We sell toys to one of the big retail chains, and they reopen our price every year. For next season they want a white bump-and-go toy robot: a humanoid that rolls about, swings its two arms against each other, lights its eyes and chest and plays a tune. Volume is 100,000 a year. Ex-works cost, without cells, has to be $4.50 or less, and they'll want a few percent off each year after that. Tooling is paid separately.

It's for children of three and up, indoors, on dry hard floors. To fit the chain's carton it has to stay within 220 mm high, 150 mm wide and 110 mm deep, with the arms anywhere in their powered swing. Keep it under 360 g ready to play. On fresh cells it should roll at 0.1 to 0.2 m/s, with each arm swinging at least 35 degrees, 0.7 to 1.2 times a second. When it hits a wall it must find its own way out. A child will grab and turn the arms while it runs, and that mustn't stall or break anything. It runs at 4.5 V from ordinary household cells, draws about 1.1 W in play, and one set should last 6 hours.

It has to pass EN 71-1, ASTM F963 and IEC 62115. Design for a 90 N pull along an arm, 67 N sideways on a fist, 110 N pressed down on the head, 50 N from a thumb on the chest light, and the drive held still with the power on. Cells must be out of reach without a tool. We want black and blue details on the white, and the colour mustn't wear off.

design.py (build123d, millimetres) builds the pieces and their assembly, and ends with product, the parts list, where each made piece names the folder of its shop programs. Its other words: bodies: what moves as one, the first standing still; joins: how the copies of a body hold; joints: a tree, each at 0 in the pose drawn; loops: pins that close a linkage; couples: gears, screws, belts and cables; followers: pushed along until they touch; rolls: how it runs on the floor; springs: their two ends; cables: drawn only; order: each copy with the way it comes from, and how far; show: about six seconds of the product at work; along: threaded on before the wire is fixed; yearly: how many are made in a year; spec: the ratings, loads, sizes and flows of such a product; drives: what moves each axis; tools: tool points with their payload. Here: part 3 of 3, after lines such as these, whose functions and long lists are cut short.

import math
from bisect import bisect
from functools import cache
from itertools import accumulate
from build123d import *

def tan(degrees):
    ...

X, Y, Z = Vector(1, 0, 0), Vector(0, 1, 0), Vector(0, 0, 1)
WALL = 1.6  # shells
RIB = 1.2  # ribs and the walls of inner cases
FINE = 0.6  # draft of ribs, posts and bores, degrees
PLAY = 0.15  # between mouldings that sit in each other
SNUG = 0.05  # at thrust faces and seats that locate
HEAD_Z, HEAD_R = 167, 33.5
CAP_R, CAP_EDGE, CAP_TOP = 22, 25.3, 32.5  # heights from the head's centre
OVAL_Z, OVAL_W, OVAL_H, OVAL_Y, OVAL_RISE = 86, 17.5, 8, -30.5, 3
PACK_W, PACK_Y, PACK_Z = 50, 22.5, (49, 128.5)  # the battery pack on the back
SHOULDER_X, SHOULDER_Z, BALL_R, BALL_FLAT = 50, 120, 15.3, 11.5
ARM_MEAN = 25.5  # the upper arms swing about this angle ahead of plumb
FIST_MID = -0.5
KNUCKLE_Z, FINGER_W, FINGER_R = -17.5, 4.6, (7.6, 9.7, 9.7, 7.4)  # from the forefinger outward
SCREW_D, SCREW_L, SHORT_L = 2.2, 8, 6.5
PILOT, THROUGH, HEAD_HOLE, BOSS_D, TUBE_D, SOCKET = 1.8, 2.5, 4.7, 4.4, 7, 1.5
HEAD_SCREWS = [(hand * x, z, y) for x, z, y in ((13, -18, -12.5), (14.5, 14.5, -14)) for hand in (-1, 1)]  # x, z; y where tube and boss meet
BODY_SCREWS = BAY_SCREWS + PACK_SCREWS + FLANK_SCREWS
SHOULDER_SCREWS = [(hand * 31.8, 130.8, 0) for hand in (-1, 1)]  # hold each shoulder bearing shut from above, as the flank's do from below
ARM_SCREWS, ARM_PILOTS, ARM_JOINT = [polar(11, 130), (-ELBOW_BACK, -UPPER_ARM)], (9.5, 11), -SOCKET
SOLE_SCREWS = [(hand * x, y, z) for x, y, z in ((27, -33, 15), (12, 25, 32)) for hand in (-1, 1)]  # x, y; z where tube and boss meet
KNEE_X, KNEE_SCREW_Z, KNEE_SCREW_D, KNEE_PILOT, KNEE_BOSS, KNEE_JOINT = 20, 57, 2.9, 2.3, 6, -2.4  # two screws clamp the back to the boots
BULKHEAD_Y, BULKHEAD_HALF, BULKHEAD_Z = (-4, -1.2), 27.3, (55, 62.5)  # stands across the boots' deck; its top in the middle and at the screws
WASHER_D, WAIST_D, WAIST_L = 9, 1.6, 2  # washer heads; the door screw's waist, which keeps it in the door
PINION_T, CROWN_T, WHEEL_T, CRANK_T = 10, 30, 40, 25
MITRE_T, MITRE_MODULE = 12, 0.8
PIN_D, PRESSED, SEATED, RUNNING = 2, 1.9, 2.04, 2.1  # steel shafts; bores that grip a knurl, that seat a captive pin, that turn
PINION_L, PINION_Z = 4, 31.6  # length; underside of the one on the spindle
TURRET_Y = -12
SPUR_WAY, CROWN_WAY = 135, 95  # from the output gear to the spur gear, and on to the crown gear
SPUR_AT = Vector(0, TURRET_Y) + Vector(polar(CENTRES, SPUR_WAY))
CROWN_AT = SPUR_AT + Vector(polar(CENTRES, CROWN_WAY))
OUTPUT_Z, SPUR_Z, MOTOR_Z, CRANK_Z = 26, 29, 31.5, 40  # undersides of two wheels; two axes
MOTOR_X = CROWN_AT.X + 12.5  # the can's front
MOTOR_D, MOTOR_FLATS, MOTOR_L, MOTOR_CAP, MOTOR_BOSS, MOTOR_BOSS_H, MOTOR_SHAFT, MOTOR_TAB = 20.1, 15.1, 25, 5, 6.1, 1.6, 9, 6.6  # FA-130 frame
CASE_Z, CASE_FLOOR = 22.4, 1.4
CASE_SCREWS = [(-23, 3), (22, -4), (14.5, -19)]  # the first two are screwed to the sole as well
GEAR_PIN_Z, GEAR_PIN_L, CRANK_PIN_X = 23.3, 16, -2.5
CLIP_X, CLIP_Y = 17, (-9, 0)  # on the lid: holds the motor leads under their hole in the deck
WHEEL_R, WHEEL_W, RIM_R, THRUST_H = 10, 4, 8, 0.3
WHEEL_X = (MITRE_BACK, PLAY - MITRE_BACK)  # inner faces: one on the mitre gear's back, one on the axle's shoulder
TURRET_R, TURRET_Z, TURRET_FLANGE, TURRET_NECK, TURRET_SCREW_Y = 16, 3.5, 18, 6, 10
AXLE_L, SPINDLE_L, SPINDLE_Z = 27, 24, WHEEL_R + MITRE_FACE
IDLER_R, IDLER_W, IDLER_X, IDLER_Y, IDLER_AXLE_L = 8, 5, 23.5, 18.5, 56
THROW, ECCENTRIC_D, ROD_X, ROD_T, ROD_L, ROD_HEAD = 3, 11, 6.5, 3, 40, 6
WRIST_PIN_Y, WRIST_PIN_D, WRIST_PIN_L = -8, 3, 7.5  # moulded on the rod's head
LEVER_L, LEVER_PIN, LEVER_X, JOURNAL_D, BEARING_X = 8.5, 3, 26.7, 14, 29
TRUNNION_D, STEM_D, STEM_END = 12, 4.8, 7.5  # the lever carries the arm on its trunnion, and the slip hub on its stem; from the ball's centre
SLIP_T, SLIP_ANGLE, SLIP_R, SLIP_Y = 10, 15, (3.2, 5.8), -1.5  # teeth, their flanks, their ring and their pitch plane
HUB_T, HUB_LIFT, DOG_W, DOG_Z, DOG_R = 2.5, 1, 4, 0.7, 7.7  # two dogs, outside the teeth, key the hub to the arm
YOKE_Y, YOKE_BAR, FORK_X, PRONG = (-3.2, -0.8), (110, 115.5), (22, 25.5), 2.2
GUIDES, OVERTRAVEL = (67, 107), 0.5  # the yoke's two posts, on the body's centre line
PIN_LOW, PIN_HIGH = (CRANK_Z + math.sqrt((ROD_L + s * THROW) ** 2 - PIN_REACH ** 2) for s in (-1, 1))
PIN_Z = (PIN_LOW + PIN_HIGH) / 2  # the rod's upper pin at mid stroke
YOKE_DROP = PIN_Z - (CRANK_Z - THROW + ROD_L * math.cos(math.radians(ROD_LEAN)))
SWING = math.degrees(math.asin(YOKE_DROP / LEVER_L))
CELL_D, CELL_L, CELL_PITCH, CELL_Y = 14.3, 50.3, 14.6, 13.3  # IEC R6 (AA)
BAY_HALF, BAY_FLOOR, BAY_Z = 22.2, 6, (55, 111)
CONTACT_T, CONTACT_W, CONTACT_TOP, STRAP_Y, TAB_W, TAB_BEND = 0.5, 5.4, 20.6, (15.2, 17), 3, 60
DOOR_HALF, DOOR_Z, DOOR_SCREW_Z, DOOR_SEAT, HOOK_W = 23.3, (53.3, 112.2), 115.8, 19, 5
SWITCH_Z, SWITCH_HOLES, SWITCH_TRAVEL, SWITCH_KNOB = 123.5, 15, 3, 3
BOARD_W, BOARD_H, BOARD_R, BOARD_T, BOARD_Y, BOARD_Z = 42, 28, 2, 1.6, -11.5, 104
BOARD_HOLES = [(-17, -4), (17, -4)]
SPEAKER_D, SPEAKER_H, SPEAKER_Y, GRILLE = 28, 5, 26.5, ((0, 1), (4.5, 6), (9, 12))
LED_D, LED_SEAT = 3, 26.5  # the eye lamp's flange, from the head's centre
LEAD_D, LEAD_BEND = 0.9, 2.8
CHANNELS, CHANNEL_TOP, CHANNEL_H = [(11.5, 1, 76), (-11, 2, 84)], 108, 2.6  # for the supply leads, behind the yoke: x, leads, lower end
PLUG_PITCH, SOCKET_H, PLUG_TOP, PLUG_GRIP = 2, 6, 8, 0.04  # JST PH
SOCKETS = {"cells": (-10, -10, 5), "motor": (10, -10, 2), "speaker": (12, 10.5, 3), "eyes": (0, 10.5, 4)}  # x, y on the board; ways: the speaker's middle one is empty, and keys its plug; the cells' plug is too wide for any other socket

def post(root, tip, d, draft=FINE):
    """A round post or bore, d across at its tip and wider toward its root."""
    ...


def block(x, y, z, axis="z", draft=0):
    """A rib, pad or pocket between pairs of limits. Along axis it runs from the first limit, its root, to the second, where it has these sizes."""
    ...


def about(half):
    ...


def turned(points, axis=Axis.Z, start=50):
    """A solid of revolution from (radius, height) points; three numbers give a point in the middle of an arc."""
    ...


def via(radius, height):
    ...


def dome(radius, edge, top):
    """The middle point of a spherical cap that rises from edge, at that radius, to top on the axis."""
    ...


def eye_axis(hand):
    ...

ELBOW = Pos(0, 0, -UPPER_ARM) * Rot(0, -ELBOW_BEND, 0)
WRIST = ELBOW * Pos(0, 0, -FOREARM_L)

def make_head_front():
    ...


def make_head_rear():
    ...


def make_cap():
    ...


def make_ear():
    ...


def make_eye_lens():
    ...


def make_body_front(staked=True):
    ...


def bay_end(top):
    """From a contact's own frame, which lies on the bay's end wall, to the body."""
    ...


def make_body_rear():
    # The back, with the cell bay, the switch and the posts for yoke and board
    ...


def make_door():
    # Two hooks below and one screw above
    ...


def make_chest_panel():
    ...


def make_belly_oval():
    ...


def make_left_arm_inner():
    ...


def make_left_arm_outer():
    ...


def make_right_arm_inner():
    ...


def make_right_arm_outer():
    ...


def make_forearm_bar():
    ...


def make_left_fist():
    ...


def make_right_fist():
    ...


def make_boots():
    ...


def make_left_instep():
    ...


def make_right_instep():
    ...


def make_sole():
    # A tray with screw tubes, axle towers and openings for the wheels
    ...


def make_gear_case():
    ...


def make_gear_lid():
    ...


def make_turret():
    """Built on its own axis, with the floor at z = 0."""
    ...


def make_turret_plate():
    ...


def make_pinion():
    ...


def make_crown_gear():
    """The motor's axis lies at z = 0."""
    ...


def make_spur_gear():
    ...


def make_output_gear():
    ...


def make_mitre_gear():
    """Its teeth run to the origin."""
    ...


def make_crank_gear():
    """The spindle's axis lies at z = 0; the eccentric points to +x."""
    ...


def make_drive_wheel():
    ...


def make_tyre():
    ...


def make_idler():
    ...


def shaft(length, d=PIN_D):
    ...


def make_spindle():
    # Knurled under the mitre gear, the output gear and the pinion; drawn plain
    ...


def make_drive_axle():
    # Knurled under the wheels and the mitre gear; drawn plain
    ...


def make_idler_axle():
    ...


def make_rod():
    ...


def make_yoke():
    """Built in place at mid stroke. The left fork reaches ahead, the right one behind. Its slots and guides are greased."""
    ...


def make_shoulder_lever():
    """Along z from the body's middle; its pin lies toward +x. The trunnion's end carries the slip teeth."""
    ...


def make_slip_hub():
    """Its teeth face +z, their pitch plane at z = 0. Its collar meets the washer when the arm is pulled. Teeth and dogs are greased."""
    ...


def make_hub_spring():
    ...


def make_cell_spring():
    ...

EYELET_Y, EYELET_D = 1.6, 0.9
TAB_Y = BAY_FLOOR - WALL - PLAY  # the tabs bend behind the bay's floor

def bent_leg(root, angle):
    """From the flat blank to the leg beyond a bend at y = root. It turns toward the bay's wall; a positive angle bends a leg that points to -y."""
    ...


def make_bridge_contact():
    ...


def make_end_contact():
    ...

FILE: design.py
def make_board():
    with BuildPart() as board:
        with BuildSketch():
            RectangleRounded(BOARD_W, BOARD_H, BOARD_R)
            with Locations(*BOARD_HOLES):
                Circle(THROUGH / 2, mode=Mode.SUBTRACT)
        extrude(amount=BOARD_T)
    return board.part


# ---------------------------------------------------------------- Bought parts
def screw(d, length, head_d, head_h, point, washer=0):
    """A pan head with a cross recess; the head bears at z = 0."""
    collar = [(washer / 2, 0), (washer / 2, 0.5), (head_d / 2, 0.5)] if washer else [(head_d / 2, 0)]
    with BuildPart() as part:
        add(turned([(0, -length), (0.2 if point > 1 else d / 2 - point, -length), (d / 2, point - length), (d / 2, 0), *collar, (head_d / 2, 0.55 * head_h),
                    via(0.44 * head_d, 0.82 * head_h), (head_d / 3, head_h), (0, head_h)]))
        with BuildSketch(Plane.XY.offset(head_h)):
            Rectangle(d, 0.5)
            Rectangle(0.5, d)
        extrude(amount=-0.6 * head_h, mode=Mode.SUBTRACT)
    return part.part


def make_screw():
    return screw(SCREW_D, SCREW_L, 4.2, 1.8, 1.8)


def make_knee_screw():
    return screw(KNEE_SCREW_D, SCREW_L, 5.5, 2.4, 2.3)


def make_door_screw():
    with BuildPart() as part:
        add(make_screw())
        add(turned([(WAIST_D / 2, 0), (SCREW_D, 0), (SCREW_D, -WAIST_L), (WAIST_D / 2, -WAIST_L)]), mode=Mode.SUBTRACT)
    return part.part


def make_washer_screw():
    return screw(SCREW_D, SHORT_L, 4.2, 2, 1.8, WASHER_D)


def make_switch_screw():
    return screw(2, 4, 4, 1.6, 0.25)


def make_gear_pin():
    return shaft(GEAR_PIN_L)


def make_cell():
    with BuildPart() as cell:
        r = CELL_D / 2
        add(turned([(0, 0), (r - 0.4, 0), (r, 0.5), (r, CELL_L - 1.7), (r - 0.4, CELL_L - 1.2), (2.55, CELL_L - 1.2), (2.55, CELL_L), (0, CELL_L)]))
    return cell.part


def make_lamp():
    with BuildPart() as lamp:
        add(turned([(0, 0), (1.9, 0), (1.9, 1), (LED_D / 2, 1), (LED_D / 2, 3.7), dome(LED_D / 2, 3.7, 5.2), (0, 5.2)]))
        add([block((x - 0.25, x + 0.25), about(0.25), (-4, 0)) for x in about(1.25)])
    return lamp.part


def make_motor():
    with BuildPart() as motor:
        for less, top, length in ((0, 0, MOTOR_L - MOTOR_CAP), (1, MOTOR_CAP - MOTOR_L, MOTOR_CAP)):
            with BuildSketch(Plane.XY.offset(top)):
                Circle((MOTOR_D - less) / 2)
                Rectangle(MOTOR_D + 1, MOTOR_FLATS - less, mode=Mode.INTERSECT)
            extrude(amount=-length)
        fillet(motor.faces().sort_by(Axis.Z)[-1].edges(), 0.9)
        add(post((0, 0, -MOTOR_L - MOTOR_BOSS_H), (0, 0, MOTOR_BOSS_H), MOTOR_BOSS, 0))
        add([block((x - 0.2, x + 0.2), about(1), (-MOTOR_L - 3, -MOTOR_L)) for x in about(MOTOR_TAB)])
        add(post((0, 0, -2.6), (0, 0, 2), PIN_D + 0.04, 0), mode=Mode.SUBTRACT)
    return motor.part


def make_motor_shaft():
    with BuildPart() as part:
        add(turned([(0, -2.5), (PIN_D / 2, -2.5), (PIN_D / 2, MOTOR_SHAFT - 0.2), (PIN_D / 2 - 0.2, MOTOR_SHAFT), (0, MOTOR_SHAFT)]))
    return part.part


def make_speaker():
    """The rim's front lies at z = 0, the terminals toward -y."""
    r = SPEAKER_D / 2
    with BuildPart() as speaker:
        add(turned([(0, -0.6), dome(4.8, -1.8, -0.6), (4.8, -1.8), (r - 2, -0.5), (r - 2, 0), (r, 0), (r, -1.1), (r - 2.3, -1.1), (r - 2.6, -3.1), (6.75, -3.1), (6.75, -SPEAKER_H), (0, -SPEAKER_H)]))
        add(block(about(2.6), (-10.7, -7.1), (-3.9, -3.1)))
    return speaker.part


def make_switch():
    """Its face lies at z = 0, with an M2 thread in each ear."""
    with BuildPart() as switch:
        add(block(about(9.75), about(2.85), (-0.5, 0)))
        add(block(about(5.4), about(2.85), (-5, 0)))
        add([block((x - 0.3, x + 0.3), about(0.8), (-8, -5)) for x in (-3, 0, 3)])
        for x in about(SWITCH_HOLES / 2):
            add(post((x, 0, -2), (x, 0, 0), 3.2, 0))
            add(post((x, 0, -2), (x, 0, 0), 2, 0), mode=Mode.SUBTRACT)
        add(block(about((SWITCH_KNOB + SWITCH_TRAVEL) / 2), about(SWITCH_KNOB / 2 + 0.05), (-2, 1)), mode=Mode.SUBTRACT)
    return switch.part


def make_switch_knob():
    with BuildPart() as knob:
        add(block(about(SWITCH_KNOB / 2), about(SWITCH_KNOB / 2), (-1.95, 4)))
    return knob.part


def socket(ways):
    half = PLUG_PITCH * (ways - 1) / 2
    with BuildPart() as part:
        add(block(about(half + 1.95), (-2.8, 1.7), (0, SOCKET_H)))
        add(plug(ways, PLUG_GRIP), mode=Mode.SUBTRACT)
    return part.part


def plug(ways, less=0):
    half = (PLUG_PITCH * (ways - 1) - less) / 2
    with BuildPart() as part:
        add(block(about(half + 1.4), (-2.2, 1.1), (1.2, PLUG_TOP)))
        add(block(about(half + 1.9), (-2.8, 1.1), (SOCKET_H + 1, PLUG_TOP)))
        add(block(about(0.5), (1, 1.7), (2, PLUG_TOP)))  # key
    return part.part


def make_socket():
    return socket(2)


def make_speaker_socket():
    return socket(3)


def make_wide_socket():
    return socket(4)


def make_supply_socket():
    return socket(5)


def make_plug():
    return plug(2)


def make_speaker_plug():
    return plug(3)


def make_wide_plug():
    return plug(4)


def make_supply_plug():
    return plug(5)


HANDS = {"left": 1, "right": -1}


def aim(at, way):
    return Location(Plane(at, z_dir=way))


def meshed(angle, teeth, way, other):
    """The turn of a gear that meshes with one standing at angle, in the direction way from it."""
    return way + 180 - (0.5 - (way - angle) * teeth / 360) * 360 / other


HEAD = Pos(0, 0, HEAD_Z)
EYES = [HEAD * Location(Plane(eye_axis(hand).position, x_dir=eye_axis(hand).direction.cross(Z), z_dir=eye_axis(hand).direction)) for hand in (1, -1)]
ARMS = [Pos(hand * SHOULDER_X, 0, SHOULDER_Z) * Rot(hand * SWING - ARM_MEAN, 0, 0) * Rot(0, 0, -90) for hand in (1, -1)]
LEVERS = [Pos(0, 0, SHOULDER_Z) * Rot(hand * SWING, 0, 0) * Location(Plane((0, 0, 0), x_dir=-hand * Y, z_dir=hand * X)) for hand in (1, -1)]
TURRET = Pos(0, TURRET_Y, 0)
APEX = TURRET * Pos(0, 0, WHEEL_R)
MOTOR = Location(Plane((MOTOR_X, CROWN_AT.Y, MOTOR_Z), x_dir=Y, z_dir=-X))
SPUR_TURN = meshed(0, WHEEL_T, SPUR_WAY, PINION_T)
CROWN_TURN = meshed(SPUR_TURN, WHEEL_T, CROWN_WAY, PINION_T)
MOTOR_TURN = CROWN_TURN * CROWN_T / PINION_T + 180 / PINION_T - 90
ECCENTRIC_AT, ROD_PIN_AT = Vector(ROD_X, TURRET_Y, CRANK_Z - THROW), Vector(ROD_X, WRIST_PIN_Y, PIN_Z - YOKE_DROP)
BOARD = Location(Plane((0, BOARD_Y, BOARD_Z), x_dir=X, z_dir=-Y))
PLUGS = {name: BOARD * Pos(x, y, BOARD_T) for name, (x, y, _) in SOCKETS.items()}
SWITCH = Location(Plane((0, PACK_Y - WALL, SWITCH_Z), x_dir=X, z_dir=Y))
SPEAKER = HEAD * Location(Plane((0, SPEAKER_Y, 0), x_dir=-X, z_dir=Y))
CONTACTS = bay_end(False), bay_end(True)
CELL_ENDS = BAY_Z[0] + CONTACT_T, BAY_Z[1] - CONTACT_T
SPRING_Z = [CELL_ENDS[0] + CELL_L, CELL_ENDS[0], CELL_ENDS[0] + CELL_L]

SCREWS = {
    "turret": [TURRET * aim((0, y, TURRET_Z + 0.6), -Z) for y in about(TURRET_SCREW_Y)],
    "lid": [aim((x, y, CRANK_Z + RIB), Z) for x, y in CASE_SCREWS],
    "case": [aim((x, y, CASE_Z - 2 - WALL), -Z) for x, y in CASE_SCREWS[:2]],
    "sole": [aim((x, y, z - WALL), -Z) for x, y, z in SOLE_SCREWS],
    "left": [ARMS[0] * aim((x, ARM_JOINT - WALL, z), -Y) for x, z in ARM_SCREWS],
    "right": [ARMS[1] * aim((x, WALL - ARM_JOINT, z), Y) for x, z in ARM_SCREWS],
    "board": [BOARD * Pos(x, y, BOARD_T) for x, y in BOARD_HOLES],
    "body": [aim((x, y + WALL, z), Y) for x, z, y in BODY_SCREWS + SHOULDER_SCREWS],
    "head": [HEAD * aim((x, y + WALL, z), Y) for x, z, y in HEAD_SCREWS],
}

if __name__ == "__main__":
    pinion, mitre, wheel, tyre, idler, lever, hub, hub_spring = (make_pinion(), make_mitre_gear(), make_drive_wheel(), make_tyre(), make_idler(),
                                                                 make_shoulder_lever(), make_slip_hub(), make_hub_spring())
    lens, lamp, ear, bar, cell, cell_spring, bridge, end = (make_eye_lens(), make_lamp(), make_ear(), make_forearm_bar(), make_cell(), make_cell_spring(),
                                                            make_bridge_contact(), make_end_contact())
    tapping, washer_screw, switch_screw, gear_pin, knee_screw = make_screw(), make_washer_screw(), make_switch_screw(), make_gear_pin(), make_knee_screw()
    assembly = Compound(children=[
        Pos() * make_sole(),  # Sole-1
        Pos() * make_boots(),  # Boots-1
        Pos() * make_left_instep(),  # Left instep-1
        Pos() * make_right_instep(),  # Right instep-1
        Pos() * make_body_front(),  # Body front-1
        Pos() * make_body_rear(),  # Body rear-1
        Pos() * make_chest_panel(),  # Chest panel-1
        Location(Plane((0, OVAL_Y, OVAL_Z), x_dir=X, z_dir=-Y)) * make_belly_oval(),  # Belly oval-1
        Pos() * make_door(),  # Door-1
        HEAD * make_head_front(),  # Head front-1
        HEAD * make_head_rear(),  # Head rear-1
        HEAD * make_cap(),  # Cap-1
        *[HEAD * Rot(0, 90 * hand, 0) * ear for hand in (1, -1)],  # Ear
        *[eye * lens for eye in EYES],  # Eye lens
        *[eye * Pos(0, 0, LED_SEAT) * lamp for eye in EYES],  # Eye lamp
        SPEAKER * make_speaker(),  # Speaker-1
        ARMS[0] * make_left_arm_inner(),  # Left arm inner-1
        ARMS[0] * make_left_arm_outer(),  # Left arm outer-1
        ARMS[0] * WRIST * Rot(0, 0, -90) * make_left_fist(),  # Left fist-1
        ARMS[1] * make_right_arm_inner(),  # Right arm inner-1
        ARMS[1] * make_right_arm_outer(),  # Right arm outer-1
        ARMS[1] * WRIST * Rot(0, 0, -90) * make_right_fist(),  # Right fist-1
        *[arm * ELBOW * bar for arm in ARMS],  # Forearm bar
        *[place * lever for place in LEVERS],  # Shoulder lever
        *[place * Pos(0, 0, SHOULDER_X + SLIP_Y) * Rot(180, 0, 0) * hub for place in LEVERS],  # Slip hub
        *[place * Pos(0, 0, SHOULDER_X + SLIP_Y + HUB_T) * hub_spring for place in LEVERS],  # Hub spring
        *[place * Pos(0, 0, SHOULDER_X + STEM_END) * washer_screw for place in LEVERS],  # Washer screw
        *[aim((0, YOKE_Y[0] - PLAY, z), -Y) * washer_screw for z in GUIDES],  # Washer screw
        Pos(0, 0, -YOKE_DROP) * make_yoke(),  # Yoke-1
        Location(Plane(ECCENTRIC_AT, x_dir=ROD_PIN_AT - ECCENTRIC_AT, z_dir=X)) * make_rod(),  # Rod-1
        Pos() * make_gear_case(),  # Gear case-1
        Pos() * make_gear_lid(),  # Gear lid-1
        MOTOR * make_motor(),  # Motor-1
        MOTOR * make_motor_shaft(),  # Motor shaft-1
        MOTOR * Pos(0, 0, MOTOR_BOSS_H + 0.4) * Rot(0, 0, MOTOR_TURN) * pinion,  # Pinion-1
        TURRET * Pos(0, 0, PINION_Z) * Rot(0, 0, 180 / PINION_T) * pinion,  # Pinion-2
        Pos(CROWN_AT + Z * MOTOR_Z) * Rot(0, 0, CROWN_TURN) * make_crown_gear(),  # Crown gear-1
        Pos(SPUR_AT + Z * SPUR_Z) * Rot(0, 0, SPUR_TURN) * make_spur_gear(),  # Spur gear-1
        *[Pos(at + Z * GEAR_PIN_Z) * gear_pin for at in (CROWN_AT, SPUR_AT)],  # Gear pin
        TURRET * Pos(0, 0, OUTPUT_Z) * make_output_gear(),  # Output gear-1
        TURRET * Pos(0, 0, CRANK_Z) * Rot(0, 90, 0) * make_crank_gear(),  # Crank gear-1
        aim((CRANK_PIN_X, TURRET_Y, CRANK_Z), X) * gear_pin,  # Gear pin-3
        TURRET * Pos(0, 0, SPINDLE_Z) * make_spindle(),  # Spindle-1
        TURRET * make_turret(),  # Turret-1
        TURRET * make_turret_plate(),  # Turret plate-1
        APEX * Rot(0, 0, 180 / MITRE_T) * mitre,  # Mitre gear-1
        APEX * Rot(0, 90, 0) * mitre,  # Mitre gear-2
        APEX * aim((-AXLE_L / 2, 0, 0), X) * make_drive_axle(),  # Drive axle-1
        *[APEX * aim(x * X, x * X) * wheel for x in WHEEL_X],  # Drive wheel
        *[APEX * aim(x * X, x * X) * tyre for x in WHEEL_X],  # Tyre
        aim((-IDLER_AXLE_L / 2, IDLER_Y, IDLER_R), X) * make_idler_axle(),  # Idler axle-1
        *[aim((hand * IDLER_X, IDLER_Y, IDLER_R), hand * X) * idler for hand in (1, -1)],  # Idler
        *[place * Pos(-CELL_PITCH / 2, 0, 0) * bridge for place in CONTACTS],  # Bridge contact
        *[place * Pos(CELL_PITCH, 0, 0) * end for place in CONTACTS],  # End contact
        *[Pos(k * CELL_PITCH, CELL_Y, z) * cell_spring for k, z in zip((-1, 0, 1), SPRING_Z)],  # Cell spring
        *[aim((k * CELL_PITCH, CELL_Y, CELL_ENDS[0] + CELL_L if k else CELL_ENDS[1] - CELL_L), -Z if k else Z) * cell for k in (-1, 0, 1)],  # Cell
        SWITCH * make_switch(),  # Switch-1
        SWITCH * Pos(-SWITCH_TRAVEL / 2, 0, 0) * make_switch_knob(),  # Switch knob-1
        *[SWITCH * Pos(x, 0, WALL) * switch_screw for x in about(SWITCH_HOLES / 2)],  # Switch screw
        BOARD * make_board(),  # Board-1
        PLUGS["cells"] * make_supply_socket(),  # Supply socket-1
        PLUGS["cells"] * make_supply_plug(),  # Supply plug-1
        PLUGS["motor"] * make_socket(),  # Socket-1
        PLUGS["motor"] * make_plug(),  # Plug-1
        PLUGS["speaker"] * make_speaker_socket(),  # Speaker socket-1
        PLUGS["speaker"] * make_speaker_plug(),  # Speaker plug-1
        PLUGS["eyes"] * make_wide_socket(),  # Wide socket-1
        PLUGS["eyes"] * make_wide_plug(),  # Wide plug-1
        aim((0, DOOR_SEAT + WALL, DOOR_SCREW_Z), Y) * make_door_screw(),  # Door screw-1
        *[aim((x, BULKHEAD_Y[0] - SNUG, KNEE_SCREW_Z), -Y) * knee_screw for x in about(KNEE_X)],  # Knee screw
        *[place * tapping for group in SCREWS.values() for place in group],  # Screw
    ])


# ---------------------------------------------------------------- The product
def copies(name, count=2):
    return [f"{name}-{k + 1}" for k in range(count)]


def screws(group):
    owners = [name for name, places in SCREWS.items() for _ in places]
    return [f"Screw-{k + 1}" for k, name in enumerate(owners) if name == group]


def put(what, way=None, travel=20, **more):
    return {"put": [what] if isinstance(what, str) else what, **({"from": way, "travel": travel} if way else {}), **more}


def made(material, finish, *names):
    return {name: {"folder": name.lower().replace(" ", "_"), "material": material, "finish": finish} for name in names}


def hinge(name, on, moves, at, axis, **more):
    return {"name": name, "type": "hinge", "on": on, "moves": moves, "at": at, "axis": axis, **more}


def arm_steps(side):
    hand, k, name = HANDS[side], 1 + (side == "right"), side.capitalize()
    return [put(f"{name} arm inner-1"), put(f"Shoulder lever-{k}", -hand * X, 30), put(f"Slip hub-{k}", hand * X), put(f"Hub spring-{k}", hand * X),
            put(f"Washer screw-{k}", hand * X), put(f"{name} fist-1", hand * X), put(f"Forearm bar-{k}", hand * X), put(f"{name} arm outer-1", hand * X, 25),
            put(screws(side), -hand * X, 40)]


def wire(colour, first, *way):
    """One wire along points; it leaves the first of them in the direction first."""
    points = [*map(Vector, way)]
    heading = [first, *((b - a).normalized() for a, b in zip(points, points[2:])), (points[-1] - points[-2]).normalized()]
    return {"d": LEAD_D, "finish": f"{colour} plastic", "through": [["frame", p, h] for p, h in zip(points, heading)]}


def lead(colour, socket_name, pin, *way):
    """A wire from a pin of a plug to its terminal."""
    _, row, ways = SOCKETS[socket_name]
    start = (PLUGS[socket_name] * Pos(PLUG_PITCH * (pin - (ways + 1) / 2), -0.5, PLUG_TOP)).position
    return wire(colour, -Y, start, start + Vector(0, -LEAD_BEND, math.copysign(LEAD_BEND, row)), *way)


def eye_lead(colour, pin, eye, leg):
    x = PLUG_PITCH * (pin - 2.5)
    tip, behind = ((EYES[eye] * Pos(1.25 * leg, 0, LED_SEAT - back)).position for back in (4, 9))
    return lead(colour, "eyes", pin, (x, -20.5, 121), (x, -12.5, 127.5), (x, -5.5, 134), (x, -5, 145), (x * 1.5, -7, 160), behind, tip)


WHITE, BLACK = "#f4f4f2 plastic", "#161616 plastic"
TAPPED = [{"male": False, "d": 2, "pitch": 0.4, "from": [x, 0, 0], "to": [x, 0, -2]} for x in about(SWITCH_HOLES / 2)]
MOTOR_NAME, SWITCH_NAME = "small brushed DC motor 130, 6 V, 11000 rpm, knurled shaft", "panel slide switch SS-12F15, 0.5 A 50 V, M2 ears"
PLUS_EYE, MINUS_EYE = ((place * bent_leg(TAB_Y, TAB_BEND) * Pos(CELL_PITCH, EYELET_Y, CONTACT_T / 2)).position for place in CONTACTS)
KNUCKLES = [(arm * WRIST * Pos(FIST_MID, 0, KNUCKLE_Z - max(FINGER_R))).position for arm in ARMS]
SPRUNG = {"End contact-2": "Cell spring-1", "Bridge contact-1": "Cell spring-2", "Bridge contact-2": "Cell spring-3"}
BOARD_SOCKETS, LEAD_PLUGS = ([f"{name}-1" for name in names] for names in (("Supply socket", "Socket", "Speaker socket", "Wide socket"), ("Supply plug", "Plug", "Speaker plug", "Wide plug")))
RATIO = CROWN_T * WHEEL_T ** 2 / PINION_T ** 3
# At 4.5 V the motor gives 0.33 mN m at 6400 rpm and stalls at 1.5 mN m; the train passes 65 % of it.
RATED, STALLED = (torque * RATIO * 0.65 for torque in (0.00033, 0.0015))
TAB_X, LUG_Y = MOTOR_X + MOTOR_L + 3, PACK_Y - WALL - 8  # tips of the terminals of motor and switch
LEAD_Y, LID_LEAD_Z = BAY_FLOOR - WALL - 0.6, CRANK_Z + RIB + 0.6  # leads in the back's channels, and on the gear lid
KNEE_SLOPE = Z * tan(FINE)  # the body's halves slide on along the deck

product = {
    "name": "Bump-and-go toy humanoid robot",
    "yearly": 100000,
    "pieces": {
        **made("ABS", WHITE, "Sole", "Boots", "Body front", "Body rear", "Door", "Head front", "Head rear",
               "Left arm inner", "Left arm outer", "Right arm inner", "Right arm outer"),
        **made("ABS", BLACK, "Cap", "Belly oval", "Forearm bar", "Left instep", "Right instep", "Gear case"),
        **made("acetal (POM)", BLACK, "Gear lid", "Turret", "Turret plate"),
        **made("ABS", "#1c3484 plastic", "Ear"),
        # Lenses and panel are a tinted grade that passes and spreads the light; the fists are see-through, and take knocks
        **made("SAN", "#1483cc translucent plastic", "Eye lens"),
        **made("SAN", "#2a4f9e translucent plastic", "Chest panel"),
        **made("PC", "#22a6ea clear plastic", "Left fist", "Right fist"),
        **made("acetal (POM)", "#ece8da plastic", "Pinion", "Spur gear", "Mitre gear", "Rod", "Shoulder lever"),
        **made("PA6", "#e0d6b4 plastic", "Crown gear", "Output gear", "Crank gear", "Yoke", "Slip hub"),
        **made("PP", "#8a8a8a plastic", "Drive wheel", "Idler"),
        **made("TPE", "black rubber", "Tyre"),
        **made("cold-heading steel C10C", "nickel", "Spindle", "Drive axle", "Idler axle"),
        **made("brass C260", "nickel", "Bridge contact", "End contact"),
        **made("stainless steel 304", "stainless steel", "Hub spring"),
        **made("spring steel", "nickel", "Cell spring"),
        **made("FR4", "green", "Board"),
        "Motor": {"bought": MOTOR_NAME, "material": "steel", "finish": "zinc steel", "grams": 17.2},
        "Motor shaft": {"bought": MOTOR_NAME, "material": "steel", "finish": "steel", "grams": 0.3},
        "Switch": {"bought": SWITCH_NAME, "material": "steel", "finish": "zinc steel", "grams": 1, "threads": TAPPED},
        "Switch knob": {"bought": SWITCH_NAME, "material": "acetal (POM)", "finish": BLACK, "grams": 0.1},
        "Speaker": {"bought": "Mylar-cone toy speaker, 28 mm, 32 ohm 0.5 W", "material": "steel", "finish": "zinc steel", "grams": 5.5},
        "Eye lamp": {"bought": "LED 3", "finish": "clear"},
        "Cell": {"bought": "CELL AA"},
        "Socket": {"bought": "board socket JST B2B-PH-K, 2 A", "material": "PA6", "finish": WHITE, "grams": 0.1},
        "Speaker socket": {"bought": "board socket JST B3B-PH-K, 2 A", "material": "PA6", "finish": WHITE, "grams": 0.15},
        "Wide socket": {"bought": "board socket JST B4B-PH-K, 2 A", "material": "PA6", "finish": WHITE, "grams": 0.2},
        "Supply socket": {"bought": "board socket JST B5B-PH-K, 2 A", "material": "PA6", "finish": WHITE, "grams": 0.25},
        "Plug": {"bought": "keyed plug JST PHR-2, 2 A", "material": "PA6", "finish": WHITE, "grams": 0.1},
        "Speaker plug": {"bought": "keyed plug JST PHR-3, 2 A", "material": "PA6", "finish": WHITE, "grams": 0.15},
        "Wide plug": {"bought": "keyed plug JST PHR-4, 2 A", "material": "PA6", "finish": WHITE, "grams": 0.2},
        "Supply plug": {"bought": "keyed plug JST PHR-5, 2 A", "material": "PA6", "finish": WHITE, "grams": 0.25},
        "Gear pin": {"bought": "ISO2338 2x16"},
        "Screw": {"bought": "TAPPING 2.2x8"},
        "Knee screw": {"bought": "TAPPING 2.9x8"},
        "Switch screw": {"bought": "ISO7045 M2x4"},
        "Door screw": {"bought": "captive screw for plastics 2.2 x 8, waisted", "material": "steel", "finish": "zinc steel", "grams": 0.3,
                       "threads": [{"male": True, "d": SCREW_D, "pitch": -1, "from": [0, 0, -WAIST_L], "to": [0, 0, -SCREW_L]}]},
        "Washer screw": {"bought": "washer-head screw for plastics 2.2 x 6.5, head 9", "material": "steel", "finish": "zinc steel", "grams": 0.6,
                         "threads": [{"male": True, "d": SCREW_D, "pitch": -1, "from": [0, 0, 0], "to": [0, 0, -SHORT_L]}]},
    },
    "bodies": {
        "frame": ["Sole-1"],
        "knob": ["Switch knob-1"],
        "rotor": ["Motor shaft-1", "Pinion-1"],
        "crown gear": ["Crown gear-1"],
        "spur gear": ["Spur gear-1"],
        "spindle": ["Spindle-1", "Output gear-1", "Pinion-2", "Mitre gear-1"],
        "turret": ["Turret-1", "Turret plate-1", *screws("turret")],
        "wheels": ["Drive axle-1", "Mitre gear-2", *copies("Drive wheel"), *copies("Tyre")],
        "left idler": ["Idler-1"],
        "right idler": ["Idler-2"],
        "crank": ["Crank gear-1"],
        "rod": ["Rod-1"],
        "yoke": ["Yoke-1"],
        **{f"{side} lever": [f"Shoulder lever-{k}", f"Washer screw-{k}", f"Hub spring-{k}"] for k, side in enumerate(HANDS, 1)},
        **{f"{side} hub": [f"Slip hub-{k}"] for k, side in enumerate(HANDS, 1)},
        **{f"{side} arm": [*(f"{side.capitalize()} {part}-1" for part in ("arm inner", "arm outer", "fist")), f"Forearm bar-{k}", *screws(side)] for k, side in enumerate(HANDS, 1)},
    },
    "joins": [
        ["Pinion-1", "Motor shaft-1", "press"],
        *[[gear, "Spindle-1", "press"] for gear in ("Mitre gear-1", "Output gear-1", "Pinion-2")],
        *[[wheel_name, "Drive axle-1", "press"] for wheel_name in ("Mitre gear-2", *copies("Drive wheel"))],
        *[[f"Tyre-{k}", f"Drive wheel-{k}", "press"] for k in (1, 2)],  # stretched on by 2.5 %
        ["Left instep-1", "Boots-1", "glue"], ["Right instep-1", "Boots-1", "glue"], ["Belly oval-1", "Body front-1", "glue"],
        ["Body front-1", "Chest panel-1", "stake"],
        *[[f"Eye lens-{k}", "Head front-1", "glue"] for k in (1, 2)],
        *[[f"Eye lamp-{k}", f"Eye lens-{k}", "glue"] for k in (1, 2)],
        ["Speaker-1", "Head rear-1", "glue"],
        *[[plate, "Body rear-1", "stake"] for plate in (*copies("Bridge contact"), *copies("End contact"))],  # their tabs are bent over, not upset
        *[[spring, plate, "solder"] for plate, spring in SPRUNG.items()],
        *[[part, "Board-1", "solder"] for part in BOARD_SOCKETS],
        *[[a, b, "press"] for a, b in zip(LEAD_PLUGS, BOARD_SOCKETS)],  # a friction lock that a hand pulls apart
    ],
    "joints": [
        {"name": "switch", "type": "slide", "on": "frame", "moves": "knob", "at": SWITCH.position, "axis": X, "range": [0, SWITCH_TRAVEL]},
        hinge("spindle", "frame", "spindle", APEX.position, Z),
        hinge("turret", "spindle", "turret", APEX.position, Z),
        hinge("wheels", "turret", "wheels", APEX.position, X),
        hinge("spur gear", "frame", "spur gear", SPUR_AT + Z * SPUR_Z, Z),
        hinge("crown gear", "frame", "crown gear", CROWN_AT + Z * MOTOR_Z, Z),
        hinge("motor", "frame", "rotor", MOTOR.position, X),
        hinge("crank", "frame", "crank", (ROD_X, TURRET_Y, CRANK_Z), X),
        hinge("rod", "crank", "rod", ECCENTRIC_AT, X),
        {"name": "yoke", "type": "slide", "on": "frame", "moves": "yoke", "at": ROD_PIN_AT, "axis": Z, "range": [PIN_LOW - ROD_PIN_AT.Z, PIN_HIGH - ROD_PIN_AT.Z]},
        *[joint for k, (side, hand) in enumerate(HANDS.items(), 1) for joint in (
            hinge(f"{side} idler", "frame", f"{side} idler", (hand * IDLER_X, IDLER_Y, IDLER_R), X),
            hinge(f"{side} shoulder", "frame", f"{side} lever", (hand * BEARING_X, 0, SHOULDER_Z), -hand * X, range=[-0.5, 2 * SWING + 0.5]),
            hinge(f"{side} arm slip", f"{side} lever", f"{side} arm", (hand * SHOULDER_X, 0, SHOULDER_Z), -X, holds_by=[f"Slip hub-{k}", f"Shoulder lever-{k}"]),
            {"name": f"{side} hub lift", "type": "slide", "on": f"{side} arm", "moves": f"{side} hub", "at": (hand * SHOULDER_X, 0, SHOULDER_Z), "axis": hand * X, "range": [0, HUB_LIFT]})],
    ],
    # The turret rides on the spindle, and the mitre pair turns the wheels by as much as the spindle turns in it. While the way is clear, the tyres' grip
    # holds the turret and the wheels roll; when the toy is blocked, the wheels stand and the spindle carries the turret round until they run free again.
    "couples": [
        {"follows": "wheels", "drive": "turret", "ratio": 1, "between": ["Mitre gear-2", "Mitre gear-1"]},
        {"follows": "spur gear", "drive": "spindle", "ratio": -WHEEL_T / PINION_T, "between": ["Spur gear-1", "Output gear-1"]},
        {"follows": "crown gear", "drive": "spur gear", "ratio": -WHEEL_T / PINION_T, "between": ["Crown gear-1", "Spur gear-1"]},
        {"follows": "motor", "drive": "crown gear", "ratio": -CROWN_T / PINION_T, "between": ["Pinion-1", "Crown gear-1"]},
        {"follows": "crank", "drive": "spindle", "ratio": PINION_T / CRANK_T, "between": ["Crank gear-1", "Pinion-2"]},
    ],
    "loops": [
        {"between": ["frame", "rod"], "type": "slot", "at": ROD_PIN_AT, "axis": X, "along": Z},
        {"between": ["yoke", "rod"], "type": "slot", "at": ROD_PIN_AT, "axis": X, "along": Y},
        *[{"between": ["yoke", f"{side} lever"], "type": "slot", "at": (place * Pos(LEVER_L, 0, sum(FORK_X) / 2)).position, "axis": X, "along": Y} for side, place in zip(HANDS, LEVERS)],
    ],
    "followers": [{"joint": f"{side} hub lift", "between": [f"Slip hub-{k}", f"Shoulder lever-{k}"], "toward": -1} for k, side in enumerate(HANDS, 1)],
    "springs": [{"copy": f"Hub spring-{k}", "from": [f"{side} hub", (hand * (SHOULDER_X + SLIP_Y + HUB_T), 0, SHOULDER_Z)], "to": [f"{side} lever", (hand * (SHOULDER_X + STEM_END), 0, SHOULDER_Z)]}
                for k, (side, hand) in enumerate(HANDS.items(), 1)],
    "rolls": {"along": -Y, "wheels": [["wheels", "Tyre-1"], ["wheels", "Tyre-2"], ["left idler", "Idler-1"], ["right idler", "Idler-2"]], "driven_by": "wheels"},
    "drives": [{"joint": "spindle", "by": ["Motor-1", "Motor shaft-1"], "rated": RATED, "peak": STALLED, "speed": 6400 * 6 / RATIO}],
    "tools": [{"on": f"{side.capitalize()} fist-1", "at": at, "payload_kg": 0} for side, at in zip(HANDS, KNUCKLES)],
    # One rail: 4.5 V from three AA cells, 0.25 A running and 0.5 A with the motor stalled. The red lead runs through the slide switch,
    # which is the stop and cuts everything, to J1 (five ways, so that its plug fits no other socket), a MOSFET against reversed cells and a 0.75 A resettable fuse; the black lead returns. Both lie in channels of the back, clear of the yoke.
    # Motor, 0.38 A stalled: straight from the fuse, with a diode and a capacitor across it; J2, yellow and green pair down the left leg to the gear lid's clip.
    # Speaker, 0.1 A: transistor Q2, J3 (three ways, so that no other lead fits it), white pair up the neck. Eye lamps, 10 mA each: transistor Q3, J4, two blue and grey pairs up the neck.
    # The chest lamp stands on the board. Wires are 28 AWG; none crosses a moving joint. There are no brakes, encoders or sensors.
    # Dabs of hot-melt glue keep the wires in clip and channels, and take the pull beside each solder joint; the dabs are not drawn
    "cables": [
        wire("red", -X, PLUS_EYE, (11, 1.5, 55), (10.3, 3, 68), *[(CHANNELS[0][0], LEAD_Y, z) for z in (76, 84, 100, 108)], (11, 3.8, 113), (8, 5, 120), (3, 8.5, SWITCH_Z), (3, LUG_Y, SWITCH_Z)),
        *[lead(colour, "cells", pin, (x, -19, 84), (x, -10, 80), (x, 0, 80), *[(x, LEAD_Y, z) for z in (85, 87, 100, 108)], *way)
          for colour, pin, x, way in (("red", 3, CHANNELS[1][0] + 0.5, [(-10, 3.8, 113), (-6.5, 5, 120), (0, 8.5, SWITCH_Z), (0, LUG_Y, SWITCH_Z)]),
                                      ("black", 2, CHANNELS[1][0] - 0.5, [(-11.7, 3.2, 112), MINUS_EYE]))],
        *[lead(colour, "motor", pin, (15 + 2 * k, -21, 80), (21.5 + k, -13, 69), (CLIP_X + 1 + k, -12, 52), (CLIP_X + k, -11.5, 45),
               *[(CLIP_X + k, y, LID_LEAD_Z) for y in (CLIP_Y[0], CLIP_Y[0] + 1.5, CLIP_Y[1] - 1, CLIP_Y[1] + 1)], (22, notch - k, LID_LEAD_Z + 0.3), (25.5, notch - k, LID_LEAD_Z), (28.4, notch - k, 39.3), *way)
          for notch in [CROWN_AT.Y - MOTOR_TAB]
          for colour, pin, k, way in (("yellow", 1, -0.5, [(TAB_X + 0.2, notch + 3, 36.5), (TAB_X + 0.4, CROWN_AT.Y + 3, 35.5), (TAB_X, CROWN_AT.Y + MOTOR_TAB, MOTOR_Z)]),
                                      ("green", 2, 0.5, [(TAB_X, notch - 0.5, 35.5), (TAB_X, notch, MOTOR_Z)]))],
        *[lead("white", "speaker", pin, (x - 2, -20, 121), (x - 5, -12, 127.5), (x - 6.5, -3, 133), (x - 7, 1, 145), (end_x, 15, 156), (end_x, SPEAKER_Y - 3.9, HEAD_Z - 9))
          for pin, x, end_x in ((1, 11, -1.4), (3, 13, 1.4))],
        eye_lead("blue", 1, 1, 1), eye_lead("grey", 2, 1, -1), eye_lead("blue", 3, 0, 1), eye_lead("grey", 4, 0, -1),
    ],
    "order": [
        *[{"group": f"wheel {k}", "steps": [put(f"Drive wheel-{k}"), put(f"Tyre-{k}", -hand * X)]} for k, hand in ((1, 1), (2, -1))],
        {"group": "axle", "steps": [put("Drive axle-1"), put("Mitre gear-2", X), put("@wheel 1", X), put("@wheel 2", -X)]},
        {"group": "spindle", "steps": [put("Spindle-1"), put("Mitre gear-1", -Z)]},
        {"group": "motor", "steps": [put(["Motor-1", "Motor shaft-1"]), put("Pinion-1", -X)]},
        {"group": "crank", "steps": [put("Crank gear-1"), put("Rod-1", X)]},
        {"group": "lid", "steps": [put("Gear lid-1"), put("@crank", -Z, 45), put("Gear pin-3", X)]},
        {"group": "turret", "steps": [put("Turret-1"), put("@spindle", -Z, 35)]},
        # The turret stays open until both gears are pressed home, so that an anvil stands under the spindle's end
        {"group": "drive", "steps": [
            put("Gear case-1"), put("@turret", -Z, 30), put("Output gear-1", Z), put(copies("Gear pin"), Z), put("Spur gear-1", Z), put("Pinion-2", Z), put("@motor", Z),
            put("Crown gear-1", Z), put("@lid", Z), put(screws("lid"), Z), put("@axle", -Z), put("Turret plate-1", -Z), put(screws("turret"), -Z)]},
        {"group": "idlers", "steps": [put("Idler axle-1"), put("Idler-1", X), put("Idler-2", -X)]},
        {"group": "boots", "steps": [put("Boots-1"), put(["Left instep-1", "Right instep-1"], Z, 30)]},
        *[{"group": f"sprung {k}", "steps": [put(plate), put(spring, Z if k == 2 else -Z)]} for k, (plate, spring) in enumerate(SPRUNG.items(), 1)],
        {"group": "back", "steps": [
            put("Body rear-1"), put("End contact-1", Y, 25), *[put(f"@sprung {k}", Y, 25) for k in (1, 2, 3)], put(["Switch-1", "Switch knob-1"], -Y, 40),
            put(copies("Switch screw"), Y)]},
        {"group": "board", "steps": [put("Board-1"), put(BOARD_SOCKETS, -Y)]},
        {"group": "chest", "steps": [put("Body front-1"), put("Chest panel-1", Y, 45), put("Belly oval-1", -Y)]},
        *[{"group": f"{side} arm", "steps": arm_steps(side)} for side in HANDS],
        {"group": "face", "steps": [put("Head front-1"), *[put(f"{part}-{k}", -eye_axis(hand).direction, 15) for k, hand in ((1, 1), (2, -1)) for part in ("Eye lens", "Eye lamp")]]},
        {"group": "nape", "steps": [put("Head rear-1"), put("Speaker-1", -Y, 40), put(copies("Ear"), -Y), put("Cap-1", -Y, 40)]},
        {"group": "head", "steps": [put("@nape"), put("@face", -Y, 40), put(screws("head"), Y, 45)]},
        {"group": "chassis", "steps": [put("Sole-1"), put("@idlers", Z), put("@drive", Z, 30), put(screws("case"), -Z, 25)]},
        # The boots lie upside down: the rod and the motor's plug hang plumb, and drop through their holes in the deck
        put("@boots"), put("@chassis", -Z, 85), put(screws("sole"), -Z, 35),
        # From here the toy lies on its back, in a nest that carries the arms and the head
        put("@back", Y + KNEE_SLOPE, 55), put(copies("Knee screw"), -Y), put("@right arm", -Y, 40), put("@left arm", -Y, 40), put("Yoke-1", -Y, 40),
        put(["Washer screw-3", "Washer screw-4"], -Y), put("@board", -Y), put(screws("board"), -Y), put("@head", -Y, 45), put(LEAD_PLUGS, -Y),
        put("@chest", KNEE_SLOPE - Y, 50), put(screws("body"), Y, 45), put(copies("Cell", 3), Y, 25),
        put("Door-1", turn={"at": (0, PACK_Y - WALL, DOOR_Z[0]), "axis": X, "angle": -15}, path=[(0, 1.1, 4), (0, 20, 0)]), put("Door screw-1", Y),
    ],
    "show": [
        {"move": {"switch": SWITCH_TRAVEL}, "seconds": 0.4}, {"light": True, "seconds": 0.4},
        {"move": {"spindle": -1800, "turret": 1800}, "seconds": 2.3, "steady": True},
        {"move": {"spindle": -2160}, "seconds": 0.5, "steady": True},
        {"move": {"spindle": -2700, "turret": 2340}, "seconds": 0.7, "steady": True},
        {"move": {"left arm slip": 3 * 360 / SLIP_T, "right arm slip": 2 * 360 / SLIP_T}, "seconds": 1},
        {"move": {"spindle": -3600, "turret": 3240}, "seconds": 1.2, "steady": True},
    ],
    "spec": {"grams": 275, "size": [2 * (SHOULDER_X + BALL_R), None, HEAD_Z + CAP_TOP], "volts": 4.5, "watts": 1.1, "run_hours": 6,
             # The pull (the slip hub lets the arm line up with it) and the squeeze of EN 71-1, the pull across a limb of ASTM F963, a thumb on the chest light, and the stalled motor
             "loads": [{"on": "Left fist-1", "newtons": 90, "at": KNUCKLES[0], "way": (KNUCKLES[0] - ARMS[0].position).normalized()},
                       {"on": "Right fist-1", "newtons": 67, "at": KNUCKLES[1], "way": -X},
                       {"on": "Cap-1", "newtons": 110, "way": -Z}, {"on": "Chest panel-1", "newtons": 50, "way": Y}, {"joint": "wheels", "newton_metres": STALLED}]},
}
for formed in ("Body front", "Bridge contact", "End contact"):
    product["pieces"][formed]["set"] = True
